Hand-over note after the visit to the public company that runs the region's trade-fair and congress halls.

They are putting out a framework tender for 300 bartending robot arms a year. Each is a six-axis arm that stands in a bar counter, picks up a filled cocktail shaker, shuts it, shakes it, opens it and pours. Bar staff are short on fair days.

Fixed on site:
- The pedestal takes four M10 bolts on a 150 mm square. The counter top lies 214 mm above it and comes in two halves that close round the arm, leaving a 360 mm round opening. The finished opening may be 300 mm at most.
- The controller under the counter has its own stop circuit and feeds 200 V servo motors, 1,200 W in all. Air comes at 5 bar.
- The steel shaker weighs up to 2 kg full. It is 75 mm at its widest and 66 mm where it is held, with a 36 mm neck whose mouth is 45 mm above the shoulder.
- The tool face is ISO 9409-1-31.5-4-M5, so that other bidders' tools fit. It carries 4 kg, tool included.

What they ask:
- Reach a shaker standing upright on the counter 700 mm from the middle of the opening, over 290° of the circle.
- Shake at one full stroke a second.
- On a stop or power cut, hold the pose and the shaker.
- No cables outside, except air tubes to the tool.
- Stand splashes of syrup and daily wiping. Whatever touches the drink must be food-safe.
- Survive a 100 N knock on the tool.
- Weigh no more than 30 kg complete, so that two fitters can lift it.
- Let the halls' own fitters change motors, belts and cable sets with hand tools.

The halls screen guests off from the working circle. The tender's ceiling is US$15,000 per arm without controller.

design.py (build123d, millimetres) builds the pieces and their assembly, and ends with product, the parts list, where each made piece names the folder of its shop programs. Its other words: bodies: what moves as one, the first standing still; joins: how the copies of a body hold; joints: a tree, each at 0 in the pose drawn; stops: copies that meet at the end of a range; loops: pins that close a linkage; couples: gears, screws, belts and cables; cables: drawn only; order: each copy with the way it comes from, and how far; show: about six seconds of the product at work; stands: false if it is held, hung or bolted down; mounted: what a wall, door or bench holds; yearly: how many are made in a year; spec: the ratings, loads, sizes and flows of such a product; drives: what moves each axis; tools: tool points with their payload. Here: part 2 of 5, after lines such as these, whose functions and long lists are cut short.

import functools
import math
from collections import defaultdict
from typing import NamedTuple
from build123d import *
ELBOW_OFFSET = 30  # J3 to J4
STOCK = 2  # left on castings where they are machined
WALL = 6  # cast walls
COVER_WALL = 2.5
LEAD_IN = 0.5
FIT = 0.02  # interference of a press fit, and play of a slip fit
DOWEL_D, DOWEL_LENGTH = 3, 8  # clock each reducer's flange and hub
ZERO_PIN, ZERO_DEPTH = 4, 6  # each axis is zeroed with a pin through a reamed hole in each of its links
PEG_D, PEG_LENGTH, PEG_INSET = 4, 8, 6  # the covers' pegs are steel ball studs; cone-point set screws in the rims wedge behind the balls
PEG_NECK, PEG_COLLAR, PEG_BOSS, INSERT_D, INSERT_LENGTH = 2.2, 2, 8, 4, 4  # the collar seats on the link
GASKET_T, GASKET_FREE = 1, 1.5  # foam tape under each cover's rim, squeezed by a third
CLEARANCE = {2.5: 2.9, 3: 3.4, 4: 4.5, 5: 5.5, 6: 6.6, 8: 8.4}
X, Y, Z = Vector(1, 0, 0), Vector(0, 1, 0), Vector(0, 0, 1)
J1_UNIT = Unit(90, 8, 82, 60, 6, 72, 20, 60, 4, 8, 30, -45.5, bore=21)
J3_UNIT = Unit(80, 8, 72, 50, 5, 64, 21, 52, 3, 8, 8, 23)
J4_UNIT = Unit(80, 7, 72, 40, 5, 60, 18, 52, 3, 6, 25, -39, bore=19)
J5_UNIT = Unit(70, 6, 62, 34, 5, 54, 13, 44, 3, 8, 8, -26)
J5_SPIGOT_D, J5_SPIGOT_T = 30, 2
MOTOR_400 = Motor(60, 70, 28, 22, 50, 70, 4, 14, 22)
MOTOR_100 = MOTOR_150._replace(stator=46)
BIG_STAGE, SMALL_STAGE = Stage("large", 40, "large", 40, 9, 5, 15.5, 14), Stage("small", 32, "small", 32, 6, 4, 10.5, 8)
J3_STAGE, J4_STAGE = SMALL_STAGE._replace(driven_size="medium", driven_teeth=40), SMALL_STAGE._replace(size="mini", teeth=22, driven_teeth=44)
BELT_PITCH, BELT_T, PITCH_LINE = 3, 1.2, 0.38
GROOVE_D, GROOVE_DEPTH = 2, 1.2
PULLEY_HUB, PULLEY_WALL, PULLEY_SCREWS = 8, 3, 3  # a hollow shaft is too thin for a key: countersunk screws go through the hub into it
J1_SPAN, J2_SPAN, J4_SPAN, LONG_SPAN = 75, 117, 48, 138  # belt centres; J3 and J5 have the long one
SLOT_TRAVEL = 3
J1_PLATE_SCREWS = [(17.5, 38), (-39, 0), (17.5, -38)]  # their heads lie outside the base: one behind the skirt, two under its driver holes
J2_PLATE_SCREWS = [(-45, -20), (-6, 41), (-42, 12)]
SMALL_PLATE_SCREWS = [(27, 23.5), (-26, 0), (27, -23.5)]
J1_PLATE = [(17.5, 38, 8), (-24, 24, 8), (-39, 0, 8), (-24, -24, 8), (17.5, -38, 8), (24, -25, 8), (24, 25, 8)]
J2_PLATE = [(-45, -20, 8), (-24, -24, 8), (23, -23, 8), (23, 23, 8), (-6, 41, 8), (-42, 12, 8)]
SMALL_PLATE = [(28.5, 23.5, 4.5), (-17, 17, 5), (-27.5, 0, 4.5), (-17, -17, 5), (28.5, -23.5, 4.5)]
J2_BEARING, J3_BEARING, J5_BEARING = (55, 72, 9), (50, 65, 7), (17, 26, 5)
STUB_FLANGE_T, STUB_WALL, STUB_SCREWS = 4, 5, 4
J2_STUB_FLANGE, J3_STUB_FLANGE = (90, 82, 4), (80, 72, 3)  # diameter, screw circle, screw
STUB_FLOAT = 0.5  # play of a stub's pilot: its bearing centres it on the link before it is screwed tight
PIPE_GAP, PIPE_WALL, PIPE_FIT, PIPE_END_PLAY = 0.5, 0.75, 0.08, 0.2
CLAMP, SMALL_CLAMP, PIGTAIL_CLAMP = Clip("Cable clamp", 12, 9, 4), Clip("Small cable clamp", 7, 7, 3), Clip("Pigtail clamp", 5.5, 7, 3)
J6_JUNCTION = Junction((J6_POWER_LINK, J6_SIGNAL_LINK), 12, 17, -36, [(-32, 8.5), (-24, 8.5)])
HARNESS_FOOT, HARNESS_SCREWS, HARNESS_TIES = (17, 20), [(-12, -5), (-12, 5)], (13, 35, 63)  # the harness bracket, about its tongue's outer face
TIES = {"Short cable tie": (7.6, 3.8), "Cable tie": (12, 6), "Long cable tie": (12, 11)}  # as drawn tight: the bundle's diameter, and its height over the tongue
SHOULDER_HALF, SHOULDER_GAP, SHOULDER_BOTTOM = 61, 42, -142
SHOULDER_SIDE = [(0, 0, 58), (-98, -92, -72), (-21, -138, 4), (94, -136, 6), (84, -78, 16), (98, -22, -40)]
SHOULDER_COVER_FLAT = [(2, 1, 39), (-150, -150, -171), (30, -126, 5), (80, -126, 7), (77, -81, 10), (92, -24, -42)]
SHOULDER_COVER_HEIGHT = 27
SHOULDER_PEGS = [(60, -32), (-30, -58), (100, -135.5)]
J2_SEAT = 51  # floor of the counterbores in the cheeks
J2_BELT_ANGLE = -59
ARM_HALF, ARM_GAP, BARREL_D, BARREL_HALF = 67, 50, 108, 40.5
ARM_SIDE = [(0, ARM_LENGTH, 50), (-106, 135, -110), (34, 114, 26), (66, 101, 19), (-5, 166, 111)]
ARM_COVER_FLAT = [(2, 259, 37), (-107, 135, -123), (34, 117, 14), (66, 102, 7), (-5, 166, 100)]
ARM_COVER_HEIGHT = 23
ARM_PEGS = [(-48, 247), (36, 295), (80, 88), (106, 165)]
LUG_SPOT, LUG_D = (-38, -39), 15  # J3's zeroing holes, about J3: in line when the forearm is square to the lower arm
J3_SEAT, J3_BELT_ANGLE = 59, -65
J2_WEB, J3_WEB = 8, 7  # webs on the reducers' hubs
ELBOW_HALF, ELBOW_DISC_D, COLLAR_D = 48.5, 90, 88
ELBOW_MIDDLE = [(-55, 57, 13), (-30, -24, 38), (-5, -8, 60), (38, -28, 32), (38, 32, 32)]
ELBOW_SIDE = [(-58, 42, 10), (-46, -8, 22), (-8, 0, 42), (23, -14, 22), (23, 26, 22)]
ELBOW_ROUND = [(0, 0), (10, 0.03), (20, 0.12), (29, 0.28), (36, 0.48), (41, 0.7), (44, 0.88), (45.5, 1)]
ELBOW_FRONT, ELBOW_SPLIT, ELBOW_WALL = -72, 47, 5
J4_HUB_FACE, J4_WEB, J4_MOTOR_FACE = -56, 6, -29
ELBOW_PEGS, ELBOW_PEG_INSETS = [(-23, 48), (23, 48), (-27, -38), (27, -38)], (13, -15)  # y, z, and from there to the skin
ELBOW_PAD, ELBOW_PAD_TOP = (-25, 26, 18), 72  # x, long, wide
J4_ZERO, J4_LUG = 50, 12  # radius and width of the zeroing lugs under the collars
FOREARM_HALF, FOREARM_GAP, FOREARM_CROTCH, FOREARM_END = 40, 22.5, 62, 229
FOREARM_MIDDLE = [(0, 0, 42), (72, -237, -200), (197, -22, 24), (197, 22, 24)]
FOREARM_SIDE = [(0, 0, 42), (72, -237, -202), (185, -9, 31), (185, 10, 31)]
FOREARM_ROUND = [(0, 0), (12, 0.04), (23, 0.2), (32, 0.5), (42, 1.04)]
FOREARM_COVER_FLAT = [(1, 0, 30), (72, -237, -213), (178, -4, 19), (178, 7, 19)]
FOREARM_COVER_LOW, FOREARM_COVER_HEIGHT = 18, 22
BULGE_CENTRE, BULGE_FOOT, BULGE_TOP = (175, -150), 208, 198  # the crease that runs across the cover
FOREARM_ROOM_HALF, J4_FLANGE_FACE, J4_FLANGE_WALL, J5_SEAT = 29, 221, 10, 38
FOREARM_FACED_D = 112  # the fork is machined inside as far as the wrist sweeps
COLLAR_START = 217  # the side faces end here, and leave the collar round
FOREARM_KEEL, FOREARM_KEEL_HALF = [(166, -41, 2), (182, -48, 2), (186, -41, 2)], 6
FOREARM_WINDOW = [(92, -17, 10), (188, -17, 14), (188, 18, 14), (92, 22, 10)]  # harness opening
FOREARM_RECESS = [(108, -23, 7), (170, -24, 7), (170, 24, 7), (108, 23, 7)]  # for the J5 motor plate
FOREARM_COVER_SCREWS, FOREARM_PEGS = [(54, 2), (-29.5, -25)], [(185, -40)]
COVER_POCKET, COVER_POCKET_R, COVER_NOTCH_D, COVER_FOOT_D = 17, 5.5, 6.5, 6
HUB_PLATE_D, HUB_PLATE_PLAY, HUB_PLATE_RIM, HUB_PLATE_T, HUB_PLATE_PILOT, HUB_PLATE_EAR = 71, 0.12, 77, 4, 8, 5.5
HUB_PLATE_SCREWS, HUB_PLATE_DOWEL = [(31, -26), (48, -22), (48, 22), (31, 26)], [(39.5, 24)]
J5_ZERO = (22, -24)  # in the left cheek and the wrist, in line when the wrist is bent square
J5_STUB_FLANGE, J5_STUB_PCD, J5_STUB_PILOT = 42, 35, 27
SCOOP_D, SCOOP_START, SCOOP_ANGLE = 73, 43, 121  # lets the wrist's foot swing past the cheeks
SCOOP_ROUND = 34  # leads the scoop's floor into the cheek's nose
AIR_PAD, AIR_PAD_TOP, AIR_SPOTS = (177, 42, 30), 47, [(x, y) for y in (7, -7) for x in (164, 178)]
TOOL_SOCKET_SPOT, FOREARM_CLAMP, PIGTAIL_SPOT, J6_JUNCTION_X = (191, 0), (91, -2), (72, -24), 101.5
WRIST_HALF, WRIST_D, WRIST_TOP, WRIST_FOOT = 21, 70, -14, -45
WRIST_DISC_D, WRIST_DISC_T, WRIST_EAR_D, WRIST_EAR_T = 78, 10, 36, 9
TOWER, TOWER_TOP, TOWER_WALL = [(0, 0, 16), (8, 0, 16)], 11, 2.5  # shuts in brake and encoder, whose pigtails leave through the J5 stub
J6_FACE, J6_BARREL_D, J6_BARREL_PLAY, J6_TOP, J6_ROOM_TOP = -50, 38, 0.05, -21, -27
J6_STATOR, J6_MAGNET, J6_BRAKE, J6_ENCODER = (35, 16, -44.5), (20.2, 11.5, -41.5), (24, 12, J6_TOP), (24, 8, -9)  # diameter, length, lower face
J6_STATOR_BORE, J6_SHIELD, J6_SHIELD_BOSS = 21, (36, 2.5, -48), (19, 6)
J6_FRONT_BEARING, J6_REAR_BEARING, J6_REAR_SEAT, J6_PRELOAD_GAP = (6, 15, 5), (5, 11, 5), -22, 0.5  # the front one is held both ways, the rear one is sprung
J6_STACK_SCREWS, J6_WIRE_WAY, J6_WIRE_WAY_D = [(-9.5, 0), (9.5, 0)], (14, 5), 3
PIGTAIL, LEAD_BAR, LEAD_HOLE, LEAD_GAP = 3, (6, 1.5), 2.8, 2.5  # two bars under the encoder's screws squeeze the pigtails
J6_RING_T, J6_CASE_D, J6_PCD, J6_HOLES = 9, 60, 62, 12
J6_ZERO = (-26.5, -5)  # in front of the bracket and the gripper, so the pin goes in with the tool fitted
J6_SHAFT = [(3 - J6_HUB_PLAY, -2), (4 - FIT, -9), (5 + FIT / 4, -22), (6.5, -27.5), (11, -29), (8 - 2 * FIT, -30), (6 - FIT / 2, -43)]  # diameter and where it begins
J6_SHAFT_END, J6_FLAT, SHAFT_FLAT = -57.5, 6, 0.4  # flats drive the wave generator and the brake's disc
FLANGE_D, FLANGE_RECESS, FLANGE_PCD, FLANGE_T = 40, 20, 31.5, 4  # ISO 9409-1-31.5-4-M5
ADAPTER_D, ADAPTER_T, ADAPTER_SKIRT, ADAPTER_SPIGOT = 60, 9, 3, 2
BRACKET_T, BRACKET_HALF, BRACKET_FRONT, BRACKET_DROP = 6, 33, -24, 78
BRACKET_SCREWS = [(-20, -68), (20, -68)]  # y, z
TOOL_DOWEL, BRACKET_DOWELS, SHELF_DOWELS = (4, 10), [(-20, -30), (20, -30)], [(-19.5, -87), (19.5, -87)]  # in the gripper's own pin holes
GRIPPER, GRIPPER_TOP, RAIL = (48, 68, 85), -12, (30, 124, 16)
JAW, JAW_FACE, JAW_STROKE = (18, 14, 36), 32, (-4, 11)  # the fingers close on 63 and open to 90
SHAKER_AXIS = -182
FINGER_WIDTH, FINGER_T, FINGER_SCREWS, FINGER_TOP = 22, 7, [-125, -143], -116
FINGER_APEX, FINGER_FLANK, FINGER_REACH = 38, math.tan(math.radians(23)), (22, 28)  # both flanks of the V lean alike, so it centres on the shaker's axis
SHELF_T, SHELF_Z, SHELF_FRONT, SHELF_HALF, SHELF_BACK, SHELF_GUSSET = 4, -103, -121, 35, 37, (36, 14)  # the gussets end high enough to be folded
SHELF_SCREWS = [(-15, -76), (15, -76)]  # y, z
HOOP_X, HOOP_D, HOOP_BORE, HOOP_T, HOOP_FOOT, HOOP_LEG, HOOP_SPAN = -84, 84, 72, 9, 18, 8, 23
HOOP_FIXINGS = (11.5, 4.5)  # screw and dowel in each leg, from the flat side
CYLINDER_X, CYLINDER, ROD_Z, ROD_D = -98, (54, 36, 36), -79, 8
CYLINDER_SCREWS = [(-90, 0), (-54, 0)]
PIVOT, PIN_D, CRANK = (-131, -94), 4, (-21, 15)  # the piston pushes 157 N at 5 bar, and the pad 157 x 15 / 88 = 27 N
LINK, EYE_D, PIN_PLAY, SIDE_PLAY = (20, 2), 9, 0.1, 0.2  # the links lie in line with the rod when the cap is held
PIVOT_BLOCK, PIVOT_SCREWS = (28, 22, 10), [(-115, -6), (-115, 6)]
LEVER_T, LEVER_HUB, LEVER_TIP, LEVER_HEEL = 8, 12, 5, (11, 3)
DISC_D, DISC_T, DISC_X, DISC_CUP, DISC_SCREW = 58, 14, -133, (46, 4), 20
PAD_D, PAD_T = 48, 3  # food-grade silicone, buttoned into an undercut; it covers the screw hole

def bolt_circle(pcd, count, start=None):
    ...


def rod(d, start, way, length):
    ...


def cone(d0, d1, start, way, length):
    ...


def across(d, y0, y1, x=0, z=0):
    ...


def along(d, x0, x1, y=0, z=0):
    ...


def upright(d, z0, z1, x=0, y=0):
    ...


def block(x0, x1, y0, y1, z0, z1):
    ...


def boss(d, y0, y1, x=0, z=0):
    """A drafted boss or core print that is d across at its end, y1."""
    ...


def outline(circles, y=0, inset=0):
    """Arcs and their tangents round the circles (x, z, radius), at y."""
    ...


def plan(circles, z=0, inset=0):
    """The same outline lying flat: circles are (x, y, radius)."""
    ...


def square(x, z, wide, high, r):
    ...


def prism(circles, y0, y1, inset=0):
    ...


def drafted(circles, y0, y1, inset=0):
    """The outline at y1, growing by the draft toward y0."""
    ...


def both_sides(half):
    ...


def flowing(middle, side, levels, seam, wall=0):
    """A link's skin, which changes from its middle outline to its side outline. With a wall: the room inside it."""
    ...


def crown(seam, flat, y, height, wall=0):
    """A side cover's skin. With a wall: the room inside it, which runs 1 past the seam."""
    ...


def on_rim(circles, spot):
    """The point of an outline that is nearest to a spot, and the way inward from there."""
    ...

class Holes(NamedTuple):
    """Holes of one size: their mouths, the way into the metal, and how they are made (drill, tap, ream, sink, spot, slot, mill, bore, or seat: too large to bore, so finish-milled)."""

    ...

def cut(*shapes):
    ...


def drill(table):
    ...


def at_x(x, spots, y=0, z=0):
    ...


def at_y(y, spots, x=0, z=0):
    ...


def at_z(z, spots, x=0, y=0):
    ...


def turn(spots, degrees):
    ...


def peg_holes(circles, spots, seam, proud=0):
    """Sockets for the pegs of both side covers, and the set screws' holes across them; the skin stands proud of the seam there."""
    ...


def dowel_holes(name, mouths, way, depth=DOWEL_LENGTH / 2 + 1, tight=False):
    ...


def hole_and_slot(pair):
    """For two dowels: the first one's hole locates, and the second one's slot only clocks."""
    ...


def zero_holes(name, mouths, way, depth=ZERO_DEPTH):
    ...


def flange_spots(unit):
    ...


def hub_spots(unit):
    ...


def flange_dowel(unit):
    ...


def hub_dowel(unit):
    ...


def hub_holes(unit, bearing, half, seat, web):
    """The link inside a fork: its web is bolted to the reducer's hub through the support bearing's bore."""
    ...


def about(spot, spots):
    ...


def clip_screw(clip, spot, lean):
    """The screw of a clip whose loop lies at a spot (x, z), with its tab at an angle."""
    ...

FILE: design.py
# ================================================================ elbow housing
J4_MOTOR_Z = ELBOW_OFFSET - J4_SPAN
J4_PLATE_FACE = J4_MOTOR_FACE - J4_STAGE.plate_t
J4_PLATE_SPOTS = [(v, J4_MOTOR_Z + u) for u, v in SMALL_PLATE_SCREWS]
J4_HUB_SPOTS = turn(hub_spots(J4_UNIT), 90)
ELBOW_TONGUE = ELBOW_OFFSET + TIES["Cable tie"][1]  # the harness hangs under it on the J4 axis
ELBOW_HARNESS_SPOTS = about((0, ELBOW_TONGUE), turn(HARNESS_SCREWS, -90))
ELBOW_HOLES = [
    *hub_holes(J3_UNIT, J3_BEARING, ELBOW_HALF, J3_SEAT, J3_WEB),
    Holes("Screw head clearance", at_x(ELBOW_FRONT, [(0, ELBOW_OFFSET)]), X, "mill", J4_UNIT.flange_d, 5),
    Holes("J4 hub seat", at_x(ELBOW_FRONT + 5, [(0, ELBOW_OFFSET)]), X, "bore", J4_UNIT.hub_d + FIT, J4_HUB_FACE - ELBOW_FRONT - 5),
    Holes("Pulley clearance", at_x(J4_HUB_FACE, [(0, ELBOW_OFFSET)]), X, "mill", 46, J4_WEB + STOCK + 1),
    Holes("J4 hub screws", at_x(J4_HUB_FACE, J4_HUB_SPOTS, z=ELBOW_OFFSET), X, "drill", CLEARANCE[3], J4_WEB + STOCK + 1),
    dowel_holes("J4 hub dowel", at_x(J4_HUB_FACE, turn(hub_dowel(J4_UNIT), 90), z=ELBOW_OFFSET), X, J4_WEB + STOCK + 1, tight=True),
    zero_holes("J4 zeroing hole", at_x(ELBOW_FRONT, [(0, ELBOW_OFFSET - J4_ZERO)]), X, ZERO_PIN),
    Holes("J4 screw faces", at_x(J4_HUB_FACE + J4_WEB + STOCK, J4_HUB_SPOTS, z=ELBOW_OFFSET), -X, "spot", 8, STOCK),
    Holes("Motor plate seats", at_x(J4_PLATE_FACE + STOCK, J4_PLATE_SPOTS), -X, "spot", 13.5, STOCK),
    Holes("Motor plate screws", at_x(J4_PLATE_FACE, J4_PLATE_SPOTS), -X, "tap", 3, 7.5),
    Holes("Harness bracket screws", at_x(ELBOW_SPLIT, ELBOW_HARNESS_SPOTS), -X, "tap", 4, 9.5),
    Holes("Peg sockets", at_x(ELBOW_SPLIT, ELBOW_PEGS), -X, "drill", PEG_D + 0.2, PEG_LENGTH + 1),
    *[Holes("Peg set screw", at_x(ELBOW_SPLIT - PEG_LENGTH / 2, pegs, z=inset), Z * -math.copysign(1, inset), "tap", 3, abs(inset) - 1) for inset, pegs in zip(ELBOW_PEG_INSETS, (ELBOW_PEGS[:2], ELBOW_PEGS[2:]))],
    *[Holes("Zeroing hole's mouth", at_y(side * ELBOW_HALF, [LUG_SPOT]), Y * -side, "sink", 6.5, 0) for side in (-1, 1)],
    *[zero_holes("J3 zeroing hole", at_y(side * ELBOW_HALF, [LUG_SPOT]), Y * -side, 8) for side in (-1, 1)],
]


@functools.cache
def elbow_skin(wall=0):
    return flowing(ELBOW_MIDDLE, ELBOW_SIDE, ELBOW_ROUND, ELBOW_ROUND[-1][0] / 2, wall)


@functools.cache
def elbow_outside():
    side = ELBOW_HALF + STOCK
    bosses = [boss(d, s * 20, s * side, *spot) for s in (-1, 1) for d, spot in ((ELBOW_DISC_D - 1, (0, 0)), (LUG_D, LUG_SPOT))]
    hub_seat = boss(J3_UNIT.hub_d - 2 * STOCK, -side - 1, J3_UNIT.hub_t - J3_SEAT - STOCK)
    x, long, wide = ELBOW_PAD
    pad = both_sides(drafted(square(x, ELBOW_PAD_TOP - 4, long, 8, 2), 0, wide / 2))
    lug = both_sides(drafted(square(ELBOW_FRONT + 2, ELBOW_OFFSET - J4_ZERO + 3, 14, J4_LUG + 6, 2), 0, J4_LUG / 2))
    return elbow_skin().fuse(*bosses, pad, lug, along(COLLAR_D, ELBOW_FRONT - STOCK - 2, -50, z=ELBOW_OFFSET)).cut(hub_seat)


@functools.cache
def elbow_core():
    """The motor room, with prints through the right side, the front and the rear."""
    face, out, front = J3_UNIT.hub_t - J3_SEAT, ELBOW_HALF + 18, J4_HUB_FACE + J4_WEB + STOCK
    walls = [along(J4_UNIT.hub_d + 12, -90, front, z=ELBOW_OFFSET), across(J3_UNIT.hub_d + 10, -out, face + J3_WEB), across(J3_BEARING[1] + 10, ELBOW_HALF - 12, out)]
    walls.append(across(J3_BEARING[1] - 6, -out, face + J3_WEB + STOCK))
    posts = [along(9, -90, J4_PLATE_FACE + STOCK, y, z) for y, z in J4_PLATE_SPOTS]
    posts += [prism([(y, z, 4.5), (y, 1.5 * z, 4.5)], -ELBOW_SPLIT - STOCK - 1, 14 - ELBOW_SPLIT).rotate(Axis.Z, 90) for y, z in ELBOW_PEGS]
    posts.append(prism(square(0, ELBOW_HARNESS_SPOTS[0][1] + 10, 19, 30, 4), -ELBOW_SPLIT - STOCK - 1, 14 - ELBOW_SPLIT).rotate(Axis.Z, 90))
    lugs = [across(LUG_D - 2, s * (ELBOW_HALF - 14), s * out, *LUG_SPOT) for s in (-1, 1)]
    key_ways = [along(9, 20, ELBOW_SPLIT + 1, y, ELBOW_OFFSET + z) for y, z in J4_HUB_SPOTS if z > 1]
    room = elbow_skin(ELBOW_WALL).cut(*walls, *posts, *lugs).fuse(*key_ways)
    return room.fuse(across(J3_BEARING[1] - 4 - 2 * STOCK, 0, out), along(30, ELBOW_FRONT - 20, -30, z=ELBOW_OFFSET), along(J4_UNIT.hub_d - 2 * STOCK, ELBOW_FRONT - 20, J4_HUB_FACE - STOCK, z=ELBOW_OFFSET))


def make_elbow_housing():
    with BuildPart() as elbow:
        add(elbow_outside())
        cut(elbow_core())
        add(block(ELBOW_FRONT, ELBOW_SPLIT, -ELBOW_HALF, ELBOW_HALF, -100, 100), mode=Mode.INTERSECT)
        drill(ELBOW_HOLES)
    return elbow.part


# ================================================================ forearm
FOREARM_HOLES = [
    Holes("Hub plate seat", at_y(FOREARM_HALF, [(0, 0)]), -Y, "bore", HUB_PLATE_D, FOREARM_HALF - FOREARM_GAP + STOCK + 1),
    Holes("Hub plate screws", at_y(FOREARM_HALF, HUB_PLATE_SCREWS), -Y, "tap", 4, 9.5),
    Holes("Hub plate dowel", at_y(FOREARM_HALF, HUB_PLATE_DOWEL), -Y, "ream", DOWEL_D - FIT, DOWEL_LENGTH / 2 + 1),
    zero_holes("J5 zeroing hole", at_y(-FOREARM_HALF, [J5_ZERO]), Y, FOREARM_HALF - FOREARM_GAP + 0.5),
    Holes("Motor plate screws", at_y(J5_SEAT, turn(SMALL_PLATE_SCREWS, 180), x=LONG_SPAN), -Y, "tap", 3, J5_SEAT - FOREARM_ROOM_HALF + 1.5),
    Holes("Stub seat", at_y(-FOREARM_HALF, [(0, 0)]), Y, "bore", J5_STUB_PILOT, FOREARM_HALF - FOREARM_GAP + STOCK + 1),
    Holes("Stub screws", at_y(-FOREARM_HALF, bolt_circle(J5_STUB_PCD, 3)), Y, "tap", 3, 8),
    *[Holes("Cover screws", at_y(side * FOREARM_HALF, FOREARM_COVER_SCREWS), Y * -side, "tap", 3, 8) for side in (-1, 1)],
    Holes("Link bracket and pigtail clamp screws", at_y(-FOREARM_HALF, clip_screw(PIGTAIL_CLAMP, PIGTAIL_SPOT, 90) + about((J6_JUNCTION_X, 0), J6_JUNCTION.screws)), Y, "tap", 3, WALL + 3.5),
    Holes("Cable clamp screw", at_y(FOREARM_HALF, clip_screw(CLAMP, FOREARM_CLAMP, 0)), -Y, "tap", 4, FOREARM_HALF - FOREARM_ROOM_HALF + 1.5),
    Holes("Flange recess", at_x(FOREARM_END, [(0, 0)]), -X, "mill", J4_UNIT.flange_d + 1, FOREARM_END - J4_FLANGE_FACE),
    Holes("J4 pilot", at_x(J4_FLANGE_FACE, [(0, 0)]), -X, "bore", J4_UNIT.boss_d + FIT, J4_UNIT.boss_t + PIPE_END_PLAY),
    Holes("Cable way", at_x(J4_FLANGE_FACE - J4_UNIT.boss_t - PIPE_END_PLAY, [(0, 0)]), -X, "mill", J4_UNIT.shaft_d, J4_FLANGE_WALL - J4_UNIT.boss_t + 1),
    Holes("J4 screws", at_x(J4_FLANGE_FACE, turn(flange_spots(J4_UNIT), 90)), -X, "tap", 3, J4_FLANGE_WALL + 1.5),
    dowel_holes("J4 dowel", at_x(J4_FLANGE_FACE, turn(flange_dowel(J4_UNIT), 90)), -X),
    zero_holes("J4 zeroing hole", at_x(FOREARM_END, [(0, -J4_ZERO)]), -X, J4_LUG),
    Holes("Air fittings", at_z(AIR_PAD_TOP, AIR_SPOTS + [TOOL_SOCKET_SPOT]), -Z, "tap", 8, 12),
    *peg_holes(FOREARM_SIDE, FOREARM_PEGS, FOREARM_HALF, proud=2),
]
J5_WINDOW = square(LONG_SPAN, 0, MOTOR_100.frame + 4, MOTOR_100.frame + 4, 5)


@functools.cache
def forearm_outside():
    x, long, wide = AIR_PAD
    pad = both_sides(drafted(square(x, AIR_PAD_TOP - 6, long, 12 + 2 * STOCK, 2), 0, wide / 2))
    lug = both_sides(drafted(square(FOREARM_END - 3, 3 - J4_ZERO, 14, J4_LUG + 6, 2), 0, J4_LUG / 2))
    keel = both_sides(drafted(FOREARM_KEEL, 0, FOREARM_KEEL_HALF))
    return flowing(FOREARM_MIDDLE, FOREARM_SIDE, FOREARM_ROUND, FOREARM_HALF).fuse(pad, lug, keel, along(COLLAR_D, FOREARM_END - 17, FOREARM_END + STOCK + 2))


def scoop():
    """The room for the wrist's foot over the cheeks. Its floor is rounded toward the nose, so no lip stands in the foot's way."""
    lean, top = SCOOP_ANGLE - 90, SCOOP_START + 30
    end = upright(SCOOP_D, SCOOP_START, top) & block(0, SCOOP_D, -SCOOP_D, SCOOP_D, 0, top)
    lead = Solid.revolve(end.faces().sort_by(Axis.X)[0], lean, Axis((0, 0, SCOOP_START - SCOOP_ROUND), -Y))
    return end.fuse(lead).rotate(Axis.Y, lean)


@functools.cache
def forearm_cores():
    """The motor room with its three prints, and the fork with its scoops and the right cheek's bore."""
    out = FOREARM_HALF + 18
    room = flowing(FOREARM_MIDDLE, FOREARM_SIDE, FOREARM_ROUND, FOREARM_HALF, ELBOW_WALL)
    room &= block(FOREARM_CROTCH + WALL + 2, J4_FLANGE_FACE - J4_FLANGE_WALL, -FOREARM_HALF + WALL + 2, FOREARM_ROOM_HALF, -60, 60)
    prints = [prism(FOREARM_WINDOW, -out, -20), prism(J5_WINDOW, 20, out), along(J4_UNIT.shaft_d - 2 * STOCK, 200, FOREARM_END + 22), along(J4_UNIT.boss_d - 2 * STOCK, J4_FLANGE_FACE - J4_UNIT.boss_t + STOCK, FOREARM_END + 22), along(J4_UNIT.flange_d - 3, J4_FLANGE_FACE + STOCK, FOREARM_END + 22)]
    gap = block(-60, FOREARM_CROTCH, STOCK - FOREARM_GAP, FOREARM_GAP - STOCK, -62, 62)
    gap = gap.fillet(6, gap.edges().filter_by(Axis.Z).group_by(Axis.X)[-1])
    scoops = [scoop(), scoop().mirror(Plane.XY)]
    return room.fuse(*prints), gap.fuse(*scoops, across(HUB_PLATE_D - 2 * STOCK, 0, out))


def make_forearm():
    with BuildPart() as forearm:
        add(forearm_outside())
        cut(*forearm_cores())
        cut(across(FOREARM_FACED_D, -FOREARM_GAP, FOREARM_GAP))
        cut(block(FOREARM_END, 250, -60, 60, -60, 60), *(block(-60, COLLAR_START, side * FOREARM_HALF, side * 60, -60, 60) for side in (-1, 1)))
        cut(block(AIR_PAD[0] - 30, AIR_PAD[0] + 30, -22, 22, AIR_PAD_TOP, 60))
        cut(prism(FOREARM_RECESS, J5_SEAT, FOREARM_HALF + 1))
        drill(FOREARM_HOLES)
    return forearm.part


HUB_PLATE_TOP, HUB_PLATE_ROOM = FOREARM_HALF + HUB_PLATE_T, J5_UNIT.hub_d + 1
HUB_PLATE_HOLES = [
    Holes("Room for the hub", at_y(FOREARM_HALF - HUB_PLATE_PILOT, [(0, 0)]), Y, "mill", HUB_PLATE_ROOM, HUB_PLATE_PILOT),
    Holes("Spigot seat", at_y(FOREARM_HALF, [(0, 0)]), Y, "bore", J5_SPIGOT_D + FIT, HUB_PLATE_T + 0.5),
    Holes("Hub screws", at_y(HUB_PLATE_TOP, hub_spots(J5_UNIT)), -Y, "drill", CLEARANCE[3], HUB_PLATE_T + 0.5),
    Holes("Hub countersinks", at_y(HUB_PLATE_TOP, hub_spots(J5_UNIT)), -Y, "sink", 6.72, 0),
    Holes("Ear screws", at_y(FOREARM_HALF, HUB_PLATE_SCREWS), Y, "drill", CLEARANCE[4], HUB_PLATE_T + 0.5),
    dowel_holes("Hub dowel", at_y(FOREARM_HALF, hub_dowel(J5_UNIT)), Y, HUB_PLATE_T + 0.5, tight=True),
    dowel_holes("Cheek dowel", at_y(FOREARM_HALF, HUB_PLATE_DOWEL), Y, HUB_PLATE_T + 0.5),
]

def hub_plate_outline():
    """A rim that bears on the cheek all round, with two ears; it is relieved for both of the cover's bosses."""
    ears = [(x, z, HUB_PLATE_EAR) for x, z in HUB_PLATE_SCREWS[1:3]]
    rim = Face(outline([(0, 0, HUB_PLATE_RIM / 2), *ears], FOREARM_HALF))
    pocket, notch = FOREARM_COVER_SCREWS
    reliefs = [square(pocket[0] + 5, pocket[1], COVER_POCKET + 17, COVER_POCKET + 7, 6), [(*notch, COVER_NOTCH_D), (1.3 * notch[0], 1.3 * notch[1], COVER_NOTCH_D)]]
    return rim.cut(*(Face(outline(relief, FOREARM_HALF)) for relief in reliefs)).face()


def make_hub_plate():
    rim, pilot_d, end = hub_plate_outline(), HUB_PLATE_D - HUB_PLATE_PLAY, FOREARM_HALF - HUB_PLATE_PILOT
    with BuildPart() as plate:
        add([across(pilot_d, end + LEAD_IN, FOREARM_HALF), cone(pilot_d - 2 * LEAD_IN, pilot_d, (0, end, 0), Y, LEAD_IN)])
        extrude(rim, HUB_PLATE_PILOT, dir=-Y, mode=Mode.INTERSECT)
        extrude(rim, HUB_PLATE_T, dir=Y)
        drill(HUB_PLATE_HOLES)
    return plate.part


# ================================================================ wrist
J6_SCREWS = bolt_circle(J6_PCD, J6_HOLES, 0)
J6_LONG_SCREWS, J6_SHORT_SCREWS = ([(x, y) for x, y in J6_SCREWS if (abs(y) < WRIST_HALF) == into_wrist] for into_wrist in (True, False))
WRIST_HOLES = [
    Holes("J5 pilot", at_y(WRIST_HALF, [(0, 0)]), -Y, "bore", J5_UNIT.boss_d + FIT, J5_UNIT.boss_t + 0.5),
    Holes("J5 screws", at_y(WRIST_HALF, bolt_circle(J5_UNIT.flange_pcd, J5_UNIT.count, -45)[:-1]), -Y, "tap", 3, WRIST_DISC_T + 1),
    dowel_holes("J5 dowel", at_y(WRIST_HALF, turn(flange_dowel(J5_UNIT), 180 / J5_UNIT.count)), -Y),
    Holes("Bearing seat", at_y(-WRIST_HALF, [(0, 0)]), Y, "bore", J5_BEARING[1] + FIT / 2, J5_BEARING[2] + 0.5),
    Holes("Cable way", at_y(J5_BEARING[2] + 0.5 - WRIST_HALF, [(0, 0)]), Y, "mill", J5_BEARING[1] - 8, WRIST_EAR_T - J5_BEARING[2] + 2),
    zero_holes("J5 zeroing hole", at_y(-WRIST_HALF, [J5_ZERO]), Y, ZERO_PIN + 1),
    Holes("Cartridge seat", at_z(WRIST_FOOT, [(0, 0)]), Z, "bore", J6_BARREL_D, J6_TOP - WRIST_FOOT + 0.5),
    Holes("J6 screws", at_z(WRIST_FOOT, J6_LONG_SCREWS), Z, "tap", 3, 7.5),
]


def tower(z0, z1, inset=0):
    return Solid.extrude(Face(plan(TOWER, z0, inset)), (0, 0, z1 - z0))


def tower_room(z0=J6_TOP):
    return tower(z0, TOWER_TOP - TOWER_WALL, TOWER_WALL)


@functools.cache
def wrist_casting(stock=0):
    body = upright(WRIST_D, WRIST_FOOT - stock, WRIST_TOP) & block(-40, 40, -WRIST_HALF - stock, WRIST_HALF + stock, -60, 0)
    disc = across(WRIST_DISC_D, WRIST_HALF - WRIST_DISC_T, WRIST_HALF + stock)
    ear = across(WRIST_EAR_D, -WRIST_HALF - stock, WRIST_EAR_T - WRIST_HALF).fuse(block(-WRIST_EAR_D / 2, WRIST_EAR_D / 2, -WRIST_HALF - stock, WRIST_EAR_T - WRIST_HALF, WRIST_TOP - 1, 0))
    return body.fuse(disc, ear, tower(WRIST_TOP - 1, TOWER_TOP))


def make_wrist_body():
    with BuildPart() as wrist:
        add(wrist_casting())
        cut(tower_room(WRIST_FOOT))
        drill(WRIST_HOLES)
    return wrist.part


# ================================================================ covers
class Cover(NamedTuple):
    """What a cover and its mould are made from."""

    skin: Solid
    room: Solid
    inside: list  # bosses
    outside: list  # screw pockets and holes


def peg_spots(circles, spots, seam):
    return [point + way * PEG_INSET + Y * seam for point, way in (on_rim(circles, spot) for spot in spots)]


def peg_bosses(spots, up, middle, room):
    """Bosses for the pegs' brass inserts. They end in the middle of the wall, and their holes run up to it."""
    bosses = []
    for face in (spot + up * PEG_COLLAR for spot in spots):
        pin = cone(INSERT_D + 2 * FIT, INSERT_D - 0.6, face, up, 30)
        hole = pin & room.fuse(rod(PEG_BOSS, face, up, INSERT_LENGTH + 0.5))
        bosses.append((cone(PEG_BOSS, PEG_BOSS + 1, face, up, 30) & middle).cut(hole))
    return bosses


def side_cover(side, flat, seam, height, pegs):
    skin, middle, room = (crown(side, flat, seam + GASKET_T, height - GASKET_T, wall) for wall in (0, COVER_WALL / 2, COVER_WALL))
    return Cover(skin, room, peg_bosses(peg_spots(side, pegs, seam), Y, middle, room), [])


@functools.cache
def shoulder_cover():
    return side_cover(SHOULDER_SIDE, SHOULDER_COVER_FLAT, SHOULDER_HALF, SHOULDER_COVER_HEIGHT, SHOULDER_PEGS)


@functools.cache
def arm_cover():
    return side_cover(ARM_SIDE, ARM_COVER_FLAT, ARM_HALF, ARM_COVER_HEIGHT, ARM_PEGS)


@functools.cache
def forearm_cover():
    def stepped(wall):
        low, (x, z) = FOREARM_HALF + FOREARM_COVER_LOW - wall, BULGE_CENTRE
        rise = FOREARM_COVER_HEIGHT - FOREARM_COVER_LOW + 1
        waste = block(-60, 240, low, low + rise, -60, 60).cut(cone(2 * BULGE_FOOT, 2 * BULGE_TOP, (x, low, z), Y, rise))
        return crown(FOREARM_SIDE, FOREARM_COVER_FLAT, seam, FOREARM_COVER_HEIGHT - GASKET_T, wall).cut(waste)

    seam = FOREARM_HALF + GASKET_T
    skin, middle, room = stepped(0), stepped(COVER_WALL / 2), stepped(COVER_WALL)
    (x0, z0), (x1, z1) = FOREARM_COVER_SCREWS
    floor, top = seam + COVER_WALL, FOREARM_HALF + FOREARM_COVER_HEIGHT + 1
    pockets = square(x0, z0, COVER_POCKET - 1, COVER_POCKET - 1, COVER_POCKET_R), [(x1, z1, COVER_NOTCH_D / 2), (1.3 * x1, 1.3 * z1, COVER_NOTCH_D / 2)]
    bosses = [drafted(pocket, top, seam, -1.8) & middle for pocket in pockets] + [across(COVER_FOOT_D, FOREARM_HALF, seam, x, z) for x, z in FOREARM_COVER_SCREWS]
    holes = [across(CLEARANCE[3], FOREARM_HALF, floor + 1, x, z) for x, z in FOREARM_COVER_SCREWS]
    return Cover(skin, room, bosses + peg_bosses(peg_spots(FOREARM_SIDE, FOREARM_PEGS, FOREARM_HALF), Y, middle, room), [drafted(pocket, top, floor) for pocket in pockets] + holes)


@functools.cache
def elbow_cover():
    behind = [block(ELBOW_SPLIT + GASKET_T - past, 100, -60, 60, -100, 100) for past in (0, 1)]
    middle, room = elbow_skin(COVER_WALL / 2) & behind[0], elbow_skin(COVER_WALL) & behind[1]
    return Cover(elbow_skin() & behind[0], room, peg_bosses(at_x(ELBOW_SPLIT, ELBOW_PEGS), X, middle, room), [])


@functools.cache
def moulding(shapes, left=False):
    if left:
        with BuildPart() as cover:
            add(moulding(shapes).mirror(Plane.XZ))
        return cover.part
    skin, room, inside, outside = shapes()
    with BuildPart() as cover:
        add(skin)
        cut(room)
        add(inside)
        if outside:
            cut(*outside)
    return cover.part


def make_shoulder_cover_right():
    return moulding(shoulder_cover)


def make_shoulder_cover_left():
    return moulding(shoulder_cover, left=True)


def make_arm_cover_right():
    return moulding(arm_cover)


def make_arm_cover_left():
    return moulding(arm_cover, left=True)


def make_forearm_cover_right():
    return moulding(forearm_cover)


def make_forearm_cover_left():
    return moulding(forearm_cover, left=True)


def make_elbow_cover():
    return moulding(elbow_cover)


# ================================================================ drive pieces
def motor_plate_holes(motor):
    return [([(0, 0)], motor.pilot_d), (bolt_circle(motor.pcd, 4), CLEARANCE[motor.screw])]


def plate_blank(circles, motor, stage, slots=(), slot_angle=0):
    with BuildPart() as plate:
        with BuildSketch():
            add(Face(plan(circles)))
            for spots, d in motor_plate_holes(motor):
                with Locations(*spots):
                    Circle(d / 2, mode=Mode.SUBTRACT)
            for spot in slots:
                with Locations(spot):
                    SlotCenterToCenter(SLOT_TRAVEL, CLEARANCE[motor.screw], slot_angle, mode=Mode.SUBTRACT)
        extrude(amount=stage.plate_t)
    return plate.part


J1_PLATE_HOLES = [Holes("Waist plate screws", at_z(BIG_STAGE.plate_t, J1_PLATE_SCREWS), -Z, "tap", 4, BIG_STAGE.plate_t + 1.5)]


def make_j1_motor_plate():
    with BuildPart() as plate:
        add(plate_blank(J1_PLATE, MOTOR_400, BIG_STAGE))
        drill(J1_PLATE_HOLES)
    return plate.part


def make_j2_motor_plate():
    return plate_blank(J2_PLATE, MOTOR_400, BIG_STAGE, J2_PLATE_SCREWS, J2_BELT_ANGLE)


def make_small_motor_plate():
    return plate_blank(SMALL_PLATE, MOTOR_100, SMALL_STAGE, SMALL_PLATE_SCREWS)


def revolved(profile, table=()):
    with BuildPart() as piece:
        with BuildSketch(Plane.XZ):
            Polygon(*profile, align=None)
        revolve(axis=Axis.Z)
        if table:
            drill(table)
    return piece.part


def stub_profile(flange_d, flange_t, pilot_d, pilot_t, reach, bearing, wall):
    """A hollow stub: the flange stands on z = 0, and the bearing is pressed up to a shoulder at -reach."""
    bore, seat, end, fit = bearing[0] / 2 - wall, (bearing[0] + FIT / 2) / 2, -reach - bearing[2], (pilot_d - STUB_FLOAT) / 2
    shoulder = [(seat + 1, -pilot_t), (seat + 1, -reach)]
    return [(bore, end + LEAD_IN), (bore + LEAD_IN, end), (seat - LEAD_IN, end), (seat, end + LEAD_IN), (seat, -reach), *shoulder[::-1], (fit - LEAD_IN, -pilot_t), (fit, LEAD_IN - pilot_t), (fit, 0),
            (flange_d / 2, 0), (flange_d / 2, flange_t), (bore + 1, flange_t), (bore, flange_t - 1)]


def stub_holes(pcd, screw, count, thickness):
    spots, jacks = bolt_circle(pcd, count), bolt_circle(pcd, 2, 90)
    return [Holes("Flange screws", at_z(thickness, spots), -Z, "drill", CLEARANCE[screw], thickness + 0.5), Holes("Jacking threads", at_z(thickness, jacks), -Z, "tap", screw, thickness + 1.5)]


J5_STUB_T, J5_STUB_WALL = 3, 2.5
J2_STUB = stub_profile(J2_STUB_FLANGE[0], STUB_FLANGE_T, J2_BEARING[1] + 1, 7, J2_SEAT - BARREL_HALF, J2_BEARING, STUB_WALL), stub_holes(*J2_STUB_FLANGE[1:], STUB_SCREWS, STUB_FLANGE_T)
J3_STUB = stub_profile(J3_STUB_FLANGE[0], STUB_FLANGE_T, J3_BEARING[1] + 1, 7, J3_SEAT - ELBOW_HALF, J3_BEARING, STUB_WALL), stub_holes(*J3_STUB_FLANGE[1:], STUB_SCREWS, STUB_FLANGE_T)
J5_STUB = stub_profile(J5_STUB_FLANGE, J5_STUB_T, J5_STUB_PILOT, 16, FOREARM_HALF - WRIST_HALF, J5_BEARING, J5_STUB_WALL), stub_holes(J5_STUB_PCD, 3, 3, J5_STUB_T)


def make_j2_stub():
    return revolved(*J2_STUB)


def make_j3_stub():
    return revolved(*J3_STUB)


def make_j5_stub():
    return revolved(*J5_STUB)


def pipe_head(unit):
    return unit.shaft_d + 4


def pipe_profile(unit):
    """It keeps the harness off the fast hollow shaft; its head is pressed into the unit's boss, and a lip of the link keeps it there."""
    top, outer, head = unit.flange_t + unit.boss_t, unit.bore / 2 - PIPE_GAP, (pipe_head(unit) + PIPE_FIT) / 2
    inner, neck, end = outer - PIPE_WALL, top - unit.boss_t + 1, unit.shaft_end - 2
    return [(inner, end), (outer, end), (outer, neck), (head - LEAD_IN, neck), (head, neck + LEAD_IN), (head, top), (inner + 1, top), (inner, top - 1)]


def make_j1_cable_pipe():
    return revolved(pipe_profile(J1_UNIT))


def make_j4_cable_pipe():
    return revolved(pipe_profile(J4_UNIT))


def tip_radius(stage):
    return stage.teeth * BELT_PITCH / math.tau - PITCH_LINE


def grooves(stage, z0, z1):
    """The tooth gaps of a pulley."""
    with BuildSketch(Plane.XY.offset(z0)) as gaps:
        with PolarLocations(tip_radius(stage) - GROOVE_DEPTH + GROOVE_D, stage.teeth):
            SlotCenterToCenter(GROOVE_D, GROOVE_D)
    return [Solid.extrude(face, (0, 0, z1 - z0)) for face in gaps.sketch.faces()]


def pulley_screws(unit, z, lift=PULLEY_WALL):
    """Where the screws of a hollow shaft's pulley begin, and the way out from each."""
    return [(way * (unit.shaft_d / 2 + lift) + Z * z, way) for way in at_z(0, bolt_circle(2, PULLEY_SCREWS, 0))]


def hollow_pulley_shape(unit, stage):
    """Profile and screw holes of a pulley on a hollow input shaft: the teeth lie about z = 0, the hub above them."""
    bore, hub, tip, half = (unit.shaft_d + FIT) / 2, unit.shaft_d / 2 + PULLEY_WALL, tip_radius(stage), stage.width / 2 + 1
    top = half + PULLEY_HUB
    profile = [(bore, -half), (tip, -half), (tip, half), (hub, half), (hub, top), (bore + LEAD_IN, top), (bore, top - LEAD_IN)]
    sizes = ("drill", CLEARANCE[3], PULLEY_WALL + 0.5), ("sink", 6.72, 0)
    return profile, [Holes("Shaft screw", [mouth], -way, *size) for mouth, way in pulley_screws(unit, half + PULLEY_HUB / 2) for size in sizes]


def hollow_pulley(unit, stage):
    profile, holes = hollow_pulley_shape(unit, stage)
    with BuildPart() as pulley:
        add(revolved(profile, holes))
        cut(*grooves(stage, profile[1][1], profile[2][1]))
    return pulley.part


def make_j1_pulley():
    return hollow_pulley(J1_UNIT, BIG_STAGE)


def make_j4_pulley():
    return hollow_pulley(J4_UNIT, J4_STAGE.driven)


J6_STATOR_TOP, J6_SHIELD_TOP, J6_LIP = J6_STATOR[2] + J6_STATOR[1], J6_SHIELD[2] + J6_SHIELD[1], 1
J6_BARREL_R = (J6_BARREL_D - J6_BARREL_PLAY) / 2
J6_HOUSING_BORE = [
    (J6_SHIELD[0] / 2 + LEAD_IN, J6_FACE), (J6_SHIELD[0] / 2, J6_FACE + LEAD_IN), (J6_SHIELD[0] / 2, J6_SHIELD_TOP), (J6_STATOR[0] / 2 + FIT, J6_SHIELD_TOP), (J6_STATOR[0] / 2 + FIT, J6_STATOR_TOP),
    (J6_STATOR[0] / 2 - J6_LIP, J6_STATOR_TOP), (J6_STATOR[0] / 2 - J6_LIP, J6_ROOM_TOP), (J6_REAR_BEARING[1] / 2 + LEAD_IN, J6_ROOM_TOP), ((J6_REAR_BEARING[1] + FIT / 2) / 2, J6_ROOM_TOP + LEAD_IN),
    ((J6_REAR_BEARING[1] + FIT / 2) / 2, J6_REAR_SEAT), (J6_REAR_BEARING[1] / 2 - J6_LIP, J6_REAR_SEAT), (J6_REAR_BEARING[1] / 2 - J6_LIP, J6_TOP),
]
J6_HOUSING_SKIN = [(J6_BARREL_R - LEAD_IN, J6_TOP), (J6_BARREL_R, J6_TOP - LEAD_IN), (J6_BARREL_R, WRIST_FOOT), (WRIST_D / 2, WRIST_FOOT), (WRIST_D / 2, J6_FACE)]
J6_HOUSING_HOLES = [
    Holes("Wrist screws", at_z(J6_FACE, J6_LONG_SCREWS), Z, "drill", CLEARANCE[3], WRIST_FOOT - J6_FACE + 0.5),
    Holes("Reducer screws", at_z(J6_FACE, J6_SHORT_SCREWS), Z, "tap", 3, WRIST_FOOT - J6_FACE + 1),
    Holes("Brake and encoder screws", at_z(J6_TOP, J6_STACK_SCREWS), -Z, "tap", 2.5, J6_TOP - J6_ROOM_TOP + 1),
    Holes("Wire way", at_z(J6_TOP, [J6_WIRE_WAY]), -Z, "drill", J6_WIRE_WAY_D, J6_TOP - J6_ROOM_TOP + 0.5),
]


def make_j6_motor_housing():
    return revolved(J6_HOUSING_BORE + J6_HOUSING_SKIN, J6_HOUSING_HOLES)


def j6_shield_profile():
    """The bearing's outer ring lies between the lip and the reducer's spigot."""
    (d, _, face), (boss_d, high), (_, seat, width) = J6_SHIELD, J6_SHIELD_BOSS, J6_FRONT_BEARING
    rim, bore, lip = (d + FIT) / 2, (seat - FIT / 2) / 2, seat / 2 - 1.5
    return [(rim, face), (rim, J6_SHIELD_TOP - 0.3), (rim - 0.3, J6_SHIELD_TOP), (boss_d / 2, J6_SHIELD_TOP), (boss_d / 2, face + high), (lip, face + high), (lip, face + width), (bore, face + width), (bore, face + 0.3), (bore + 0.3, face)]


def make_j6_end_shield():
    return revolved(j6_shield_profile())


def j6_shaft_profile():
    """From the top down. Each seat has a lead-in at the end that its ring goes over, and where no shoulder is needed it takes the whole step."""
    ends, widest, points = [z for d, z in J6_SHAFT[1:]] + [J6_SHAFT_END], J6_SHAFT.index(max(J6_SHAFT)), []
    for k, ((d, z), end) in enumerate(zip(J6_SHAFT, ends)):
        points += [(d / 2, z - LEAD_IN)] if k in (1, 2) else [(d / 2 - 0.3, z), (d / 2, z - 0.3)] if k < widest else [(d / 2, z)]
        points += [(d / 2, end + 0.3), (d / 2 - 0.3, end)] if k > widest else [(d / 2, end)]
    return [(0, J6_SHAFT[0][1]), *points, (0, J6_SHAFT_END)]


J6_FLATS = [(4, J6_SHAFT[1][1], J6_TOP), (6, J6_SHAFT_END, J6_SHAFT_END + J6_FLAT)]  # shaft, free end, shoulder
J6_SHAFT_HOLES = [Holes("Wave generator screw", at_z(J6_SHAFT_END, [(0, 0)]), Z, "tap", 3, 7.5)]


def j6_flat(d, z0, z1, play=0):
    return block(d / 2 - SHAFT_FLAT + play, 5, -5, 5, z0, z1)


def make_j6_rotor_shaft():
    with BuildPart() as shaft:
        add(revolved(j6_shaft_profile()[::-1], J6_SHAFT_HOLES))
        cut(*(j6_flat(*flat) for flat in J6_FLATS))
    return shaft.part


def make_j6_lead_bar():
    wide, t = LEAD_BAR
    with BuildPart() as bar:
        with BuildSketch():
            SlotCenterToCenter(2 * J6_STACK_SCREWS[1][0], wide)
            with Locations(*J6_STACK_SCREWS):
                Circle(LEAD_HOLE / 2, mode=Mode.SUBTRACT)
        extrude(amount=t)
    return bar.part


# ================================================================ gripper
FLANGE_SCREWS, FLANGE_DOWEL = bolt_circle(FLANGE_PCD, 4), [(FLANGE_PCD / 2, 0)]
ADAPTER = [(6, -ADAPTER_SPIGOT), (FLANGE_RECESS / 2 - 0.31, -ADAPTER_SPIGOT), (FLANGE_RECESS / 2 - 0.01, 0.3 - ADAPTER_SPIGOT), (FLANGE_RECESS / 2 - 0.01, 0), (ADAPTER_D / 2 - LEAD_IN, 0), (ADAPTER_D / 2, LEAD_IN),
           (ADAPTER_D / 2, ADAPTER_T + ADAPTER_SKIRT - LEAD_IN), (ADAPTER_D / 2 - LEAD_IN, ADAPTER_T + ADAPTER_SKIRT), (FLANGE_D / 2 + LEAD_IN, ADAPTER_T + ADAPTER_SKIRT),
           (FLANGE_D / 2, ADAPTER_T + ADAPTER_SKIRT - LEAD_IN), (FLANGE_D / 2, ADAPTER_T), (6, ADAPTER_T)]
ADAPTER_HOLES = [Holes("Flange screws", at_z(ADAPTER_T, FLANGE_SCREWS), -Z, "drill", CLEARANCE[5], ADAPTER_T + 0.5), Holes("Dowel", at_z(ADAPTER_T, FLANGE_DOWEL), -Z, "ream", 5 - FIT, ADAPTER_T + 0.5),
                 dowel_holes("J6 zeroing hole", at_z(ADAPTER_T + ADAPTER_SKIRT, [J6_ZERO]), -Z, ADAPTER_T + ADAPTER_SKIRT + 0.5)]


def make_tool_adapter():
    return revolved(ADAPTER, ADAPTER_HOLES)


BRACKET_REAR = GRIPPER[0] / 2 + BRACKET_T
BRACKET_HOLES = [
    Holes("Spigot seat", at_z(0, [(0, 0)]), -Z, "bore", FLANGE_RECESS, BRACKET_T + 0.5),
    Holes("Flange screws", at_z(0, FLANGE_SCREWS), -Z, "drill", CLEARANCE[5], BRACKET_T + 0.5),
    Holes("Dowel", at_z(0, FLANGE_DOWEL), -Z, "ream", 5 + FIT, BRACKET_T + 0.5),
    Holes("Gripper screws", at_x(BRACKET_REAR, BRACKET_SCREWS), -X, "drill", CLEARANCE[6], BRACKET_T + 0.5),
    Holes("Gripper dowels", at_x(BRACKET_REAR, BRACKET_DOWELS), -X, "ream", TOOL_DOWEL[0] + FIT, BRACKET_T + 0.5),
]


def make_gripper_bracket():
    with BuildPart() as bracket:
        with BuildSketch(Plane.XZ):
            inner = BRACKET_REAR - BRACKET_T
            Polygon((BRACKET_FRONT, 0), (BRACKET_FRONT, -BRACKET_T), (inner, -BRACKET_T), (inner, -BRACKET_DROP), (BRACKET_REAR, -BRACKET_DROP), (BRACKET_REAR, 0), align=None)
        extrude(amount=BRACKET_HALF, both=True)
        drill(BRACKET_HOLES)
    return bracket.part


def flank(apex, z):
    return apex - abs(z) * FINGER_FLANK, SHAKER_AXIS + z


FINGER_BACK = JAW_FACE + FINGER_T
FINGER = [(FINGER_BACK, FINGER_TOP), (FINGER_BACK, SHAKER_AXIS + 18), flank(FINGER_APEX + FINGER_T, 0), flank(FINGER_APEX + FINGER_T, -FINGER_REACH[1] - 2.5), flank(FINGER_APEX, -FINGER_REACH[1]),
          flank(FINGER_APEX, 0), flank(FINGER_APEX, FINGER_REACH[0]), (JAW_FACE, SHAKER_AXIS + 30), (JAW_FACE, FINGER_TOP)]  # y, z
FINGER_HOLES = [Holes("Jaw screws", at_y(FINGER[0][0], [(0, z) for z in FINGER_SCREWS]), -Y, "drill", CLEARANCE[5], FINGER[0][0] - JAW_FACE + 0.5)]


def finger_outline():
    with BuildSketch(Plane.YZ) as side:
        Polygon(*FINGER[::-1], align=None)
        fillet([v for v in side.vertices() if FINGER[0][1] > v.Y > FINGER[4][1]], 5)
    return side.sketch


def make_finger():
    side = finger_outline()
    with BuildPart() as finger:
        extrude(side, FINGER_WIDTH / 2, both=True)
        drill(FINGER_HOLES)
    return finger.part


SHELF_REAR, SHELF_TOP = -GRIPPER[0] / 2, SHELF_Z + SHELF_T
SHELF_BACK_HALF, SHELF_GUSSET_START = SHELF_HALF - 2 * SHELF_T - 3, SHELF_REAR - 2 * SHELF_T - 3
HOOP_SCREWS, HOOP_DOWELS = ([(HOOP_X + x, side * HOOP_SPAN) for side in (-1, 1)] for x in HOOP_FIXINGS)
SHELF_HOLES = [
    Holes("Hoop, cylinder and pivot screws", at_z(SHELF_Z, HOOP_SCREWS + CYLINDER_SCREWS + PIVOT_SCREWS), Z, "drill", CLEARANCE[4], SHELF_T + 0.5),
    Holes("Gripper screws", at_x(SHELF_REAR, SHELF_SCREWS), -X, "drill", CLEARANCE[6], SHELF_T + 0.5),
    *hole_and_slot(Holes("Gripper dowel", at_x(SHELF_REAR, SHELF_DOWELS), -X, "ream", TOOL_DOWEL[0] + FIT, SHELF_T + 0.5)),
    *hole_and_slot(dowel_holes("Hoop dowel", at_z(SHELF_Z, HOOP_DOWELS), Z, SHELF_T + 0.5)),
]


def make_shelf():
    t, bend = SHELF_T, 2 * SHELF_T  # bent from sheet with round corners
    with BuildPart() as shelf:
        add(block(SHELF_FRONT, SHELF_REAR - bend, bend - SHELF_HALF, SHELF_HALF - bend, SHELF_Z, SHELF_TOP))
        corner = across(2 * bend, -SHELF_BACK_HALF, SHELF_BACK_HALF, SHELF_REAR - bend, SHELF_Z + bend).cut(across(2 * t, -40, 40, SHELF_REAR - bend, SHELF_Z + bend))
        add(corner & block(SHELF_REAR - bend, SHELF_REAR, -40, 40, SHELF_Z, SHELF_Z + bend))
        add(block(SHELF_REAR - t, SHELF_REAR, -SHELF_BACK_HALF, SHELF_BACK_HALF, SHELF_Z + bend, SHELF_Z + SHELF_BACK))
        for side in (-1, 1):
            y = side * (SHELF_HALF - bend)
            corner = along(2 * bend, SHELF_FRONT, SHELF_GUSSET_START, y, SHELF_Z + bend).cut(along(2 * t, SHELF_FRONT, 0, y, SHELF_Z + bend))
            add(corner & block(SHELF_FRONT, 0, y, side * SHELF_HALF, SHELF_Z, SHELF_Z + bend))
            with BuildSketch(Plane.XZ.offset(-side * (SHELF_HALF - t / 2))):
                Polygon((SHELF_FRONT, SHELF_Z + bend), (SHELF_GUSSET_START, SHELF_Z + bend), (SHELF_GUSSET_START, SHELF_Z + SHELF_GUSSET[0]), (SHELF_FRONT, SHELF_Z + SHELF_GUSSET[1]), align=None)
            extrude(amount=t / 2, both=True)
        drill(SHELF_HOLES)
    return shelf.part


HOOP_HOLES = [Holes("Shelf screws", at_z(SHELF_Z, HOOP_SCREWS), -Z, "tap", 4, 10.5), Holes("Dowels", at_z(SHELF_Z, HOOP_DOWELS), -Z, "ream", DOWEL_D - FIT, DOWEL_LENGTH / 2 + 1)]
HOOP_TAPER = (SHELF_Z - 6, SHAKER_AXIS + HOOP_D / 2)  # the legs thin down between these heights


def hoop_outline():
    with BuildSketch(Plane.YZ.offset(HOOP_X)) as face:
        with Locations((0, SHAKER_AXIS)):
            Circle(HOOP_D / 2)
        with Locations(*[(side * HOOP_SPAN, (SHELF_Z + SHAKER_AXIS) / 2) for side in (-1, 1)]):
            Rectangle(HOOP_LEG, SHELF_Z - SHAKER_AXIS)
        fillet([v for v in face.vertices() if SHAKER_AXIS < v.Y < SHELF_Z - 1], 4.5)
        with Locations((0, SHAKER_AXIS)):
            Circle(HOOP_BORE / 2, mode=Mode.SUBTRACT)
    return face.sketch


def make_hoop():
    face = hoop_outline()
    with BuildPart() as hoop:
        extrude(face, HOOP_FOOT, dir=X)
        with BuildSketch(Plane.XZ):
            low, high = HOOP_X + HOOP_T, HOOP_X + HOOP_FOOT
            Polygon((low, SHAKER_AXIS - HOOP_D), (high, SHAKER_AXIS - HOOP_D), (high, HOOP_TAPER[0]), (low, HOOP_TAPER[1]), align=None)
        extrude(amount=HOOP_D, both=True, mode=Mode.SUBTRACT)
        drill(HOOP_HOLES)
    return hoop.part


PIVOT_REAR = PIVOT[0] - 7 + PIVOT_BLOCK[0]
PIVOT_HOLES = [
    Holes("Shelf screws", at_z(SHELF_TOP + PIVOT_BLOCK[2], PIVOT_SCREWS), -Z, "tap", 4, PIVOT_BLOCK[2] + 1.5),
    Holes("Pin", at_y(PIVOT_BLOCK[1] / 2, [PIVOT]), -Y, "drill", PIN_D + PIN_PLAY, PIVOT_BLOCK[1] + 0.5),
]


def pivot_block_outline():
    long, wide, high = PIVOT_BLOCK
    with BuildSketch(Plane.XY.offset(SHELF_TOP)) as top:
        with Locations((PIVOT_REAR - long / 2, 0)):
            RectangleRounded(long, wide, 2)
        with Locations((PIVOT[0] - 4, 0)):
            RectangleRounded(27, LEVER_T + 2 * SIDE_PLAY, 3.2, mode=Mode.SUBTRACT)
    return top.sketch


def make_pivot_block():
    top = pivot_block_outline()
    with BuildPart() as pivot:
        extrude(top, PIVOT_BLOCK[2])
        drill(PIVOT_HOLES)
    return pivot.part


CRANK_PIN = (PIVOT[0] + CRANK[0], PIVOT[1] + CRANK[1])
ROD_PIN = (CRANK_PIN[0] + LINK[0], ROD_Z)

LEVER_END = SHAKER_AXIS + DISC_SCREW - 6
LEVER_HOLES = [
    Holes("Pins", at_y(-LEVER_T / 2, [PIVOT, CRANK_PIN]), Y, "drill", PIN_D + PIN_PLAY, LEVER_T + 0.5),
    Holes("Disc screw", at_x(DISC_X, [(0, SHAKER_AXIS + DISC_SCREW)]), X, "drill", CLEARANCE[3], LEVER_TIP + 0.5),
    Holes("Disc countersink", at_x(DISC_X, [(0, SHAKER_AXIS + DISC_SCREW)]), X, "sink", 6.72, 0),
]


def lever_outline():
    reach, angle = math.hypot(*CRANK), math.degrees(math.atan2(CRANK[1], CRANK[0]))
    x, z, neck = *PIVOT, SHAKER_AXIS + DISC_D / 2 + 2
    with BuildSketch(Plane.XZ.offset(-LEVER_T / 2)) as side:
        Polygon((x - LEVER_HUB / 2, z), (DISC_X, neck), (DISC_X, LEVER_END), (DISC_X + LEVER_TIP, LEVER_END), (DISC_X + LEVER_TIP, neck), (x + LEVER_HUB / 2, z), align=None)
        with Locations((DISC_X + LEVER_HEEL[0] / 2, neck + LEVER_HEEL[1] / 2)):
            Rectangle(*LEVER_HEEL)
        fillet([v for v in side.vertices() if neck - 0.1 < v.Y < z - 1 and abs(v.X - DISC_X - LEVER_TIP) < 1], 1.6)
        with Locations(PIVOT):
            Circle(LEVER_HUB / 2 + 0.5)
        with Locations(Location((x, z, 0), angle)):
            with Locations((reach / 2, 0)):
                SlotCenterToCenter(reach, EYE_D)
        fillet([v for v in side.vertices() if (Vector(v.X, v.Y) - Vector(x, z)).length < LEVER_HUB and v.X < x + 1], 3.2)
    return side.sketch


def make_cap_lever():
    side = lever_outline()
    with BuildPart() as lever:
        extrude(side, LEVER_T, dir=-Y)
        drill(LEVER_HOLES)
    return lever.part


LINK_HOLES = [Holes("Pins", at_z(LINK[1], [(0, 0), (LINK[0], 0)]), -Z, "drill", PIN_D + PIN_PLAY, LINK[1] + 0.5)]


def link_outline():
    with BuildSketch() as side:
        with Locations((LINK[0] / 2, 0)):
            SlotCenterToCenter(LINK[0], EYE_D)
    return side.sketch


def make_cap_link():
    side = link_outline()
    with BuildPart() as link:
        extrude(side, LINK[1])
        drill(LINK_HOLES)
    return link.part


DISC_FLOOR = DISC_T - DISC_CUP[1]
DISC = [(0, 0), (DISC_D / 2 - LEAD_IN, 0), (DISC_D / 2, LEAD_IN), (DISC_D / 2, DISC_T - LEAD_IN), (DISC_D / 2 - LEAD_IN, DISC_T), (DISC_CUP[0] / 2 + LEAD_IN, DISC_T), (DISC_CUP[0] / 2, DISC_T - LEAD_IN),
        (DISC_CUP[0] / 2, DISC_FLOOR + PAD_T), (PAD_D / 2, DISC_FLOOR + PAD_T), (PAD_D / 2, DISC_FLOOR), (0, DISC_FLOOR)]
DISC_NOTCH = (LEVER_T + 0.1, DISC_SCREW - 10)  # wide, and where its round end begins
DISC_HOLES = [Holes("Lever screw", at_z(LEVER_TIP, [(DISC_SCREW, 0)]), Z, "tap", 3, DISC_FLOOR - LEVER_TIP + 1)]
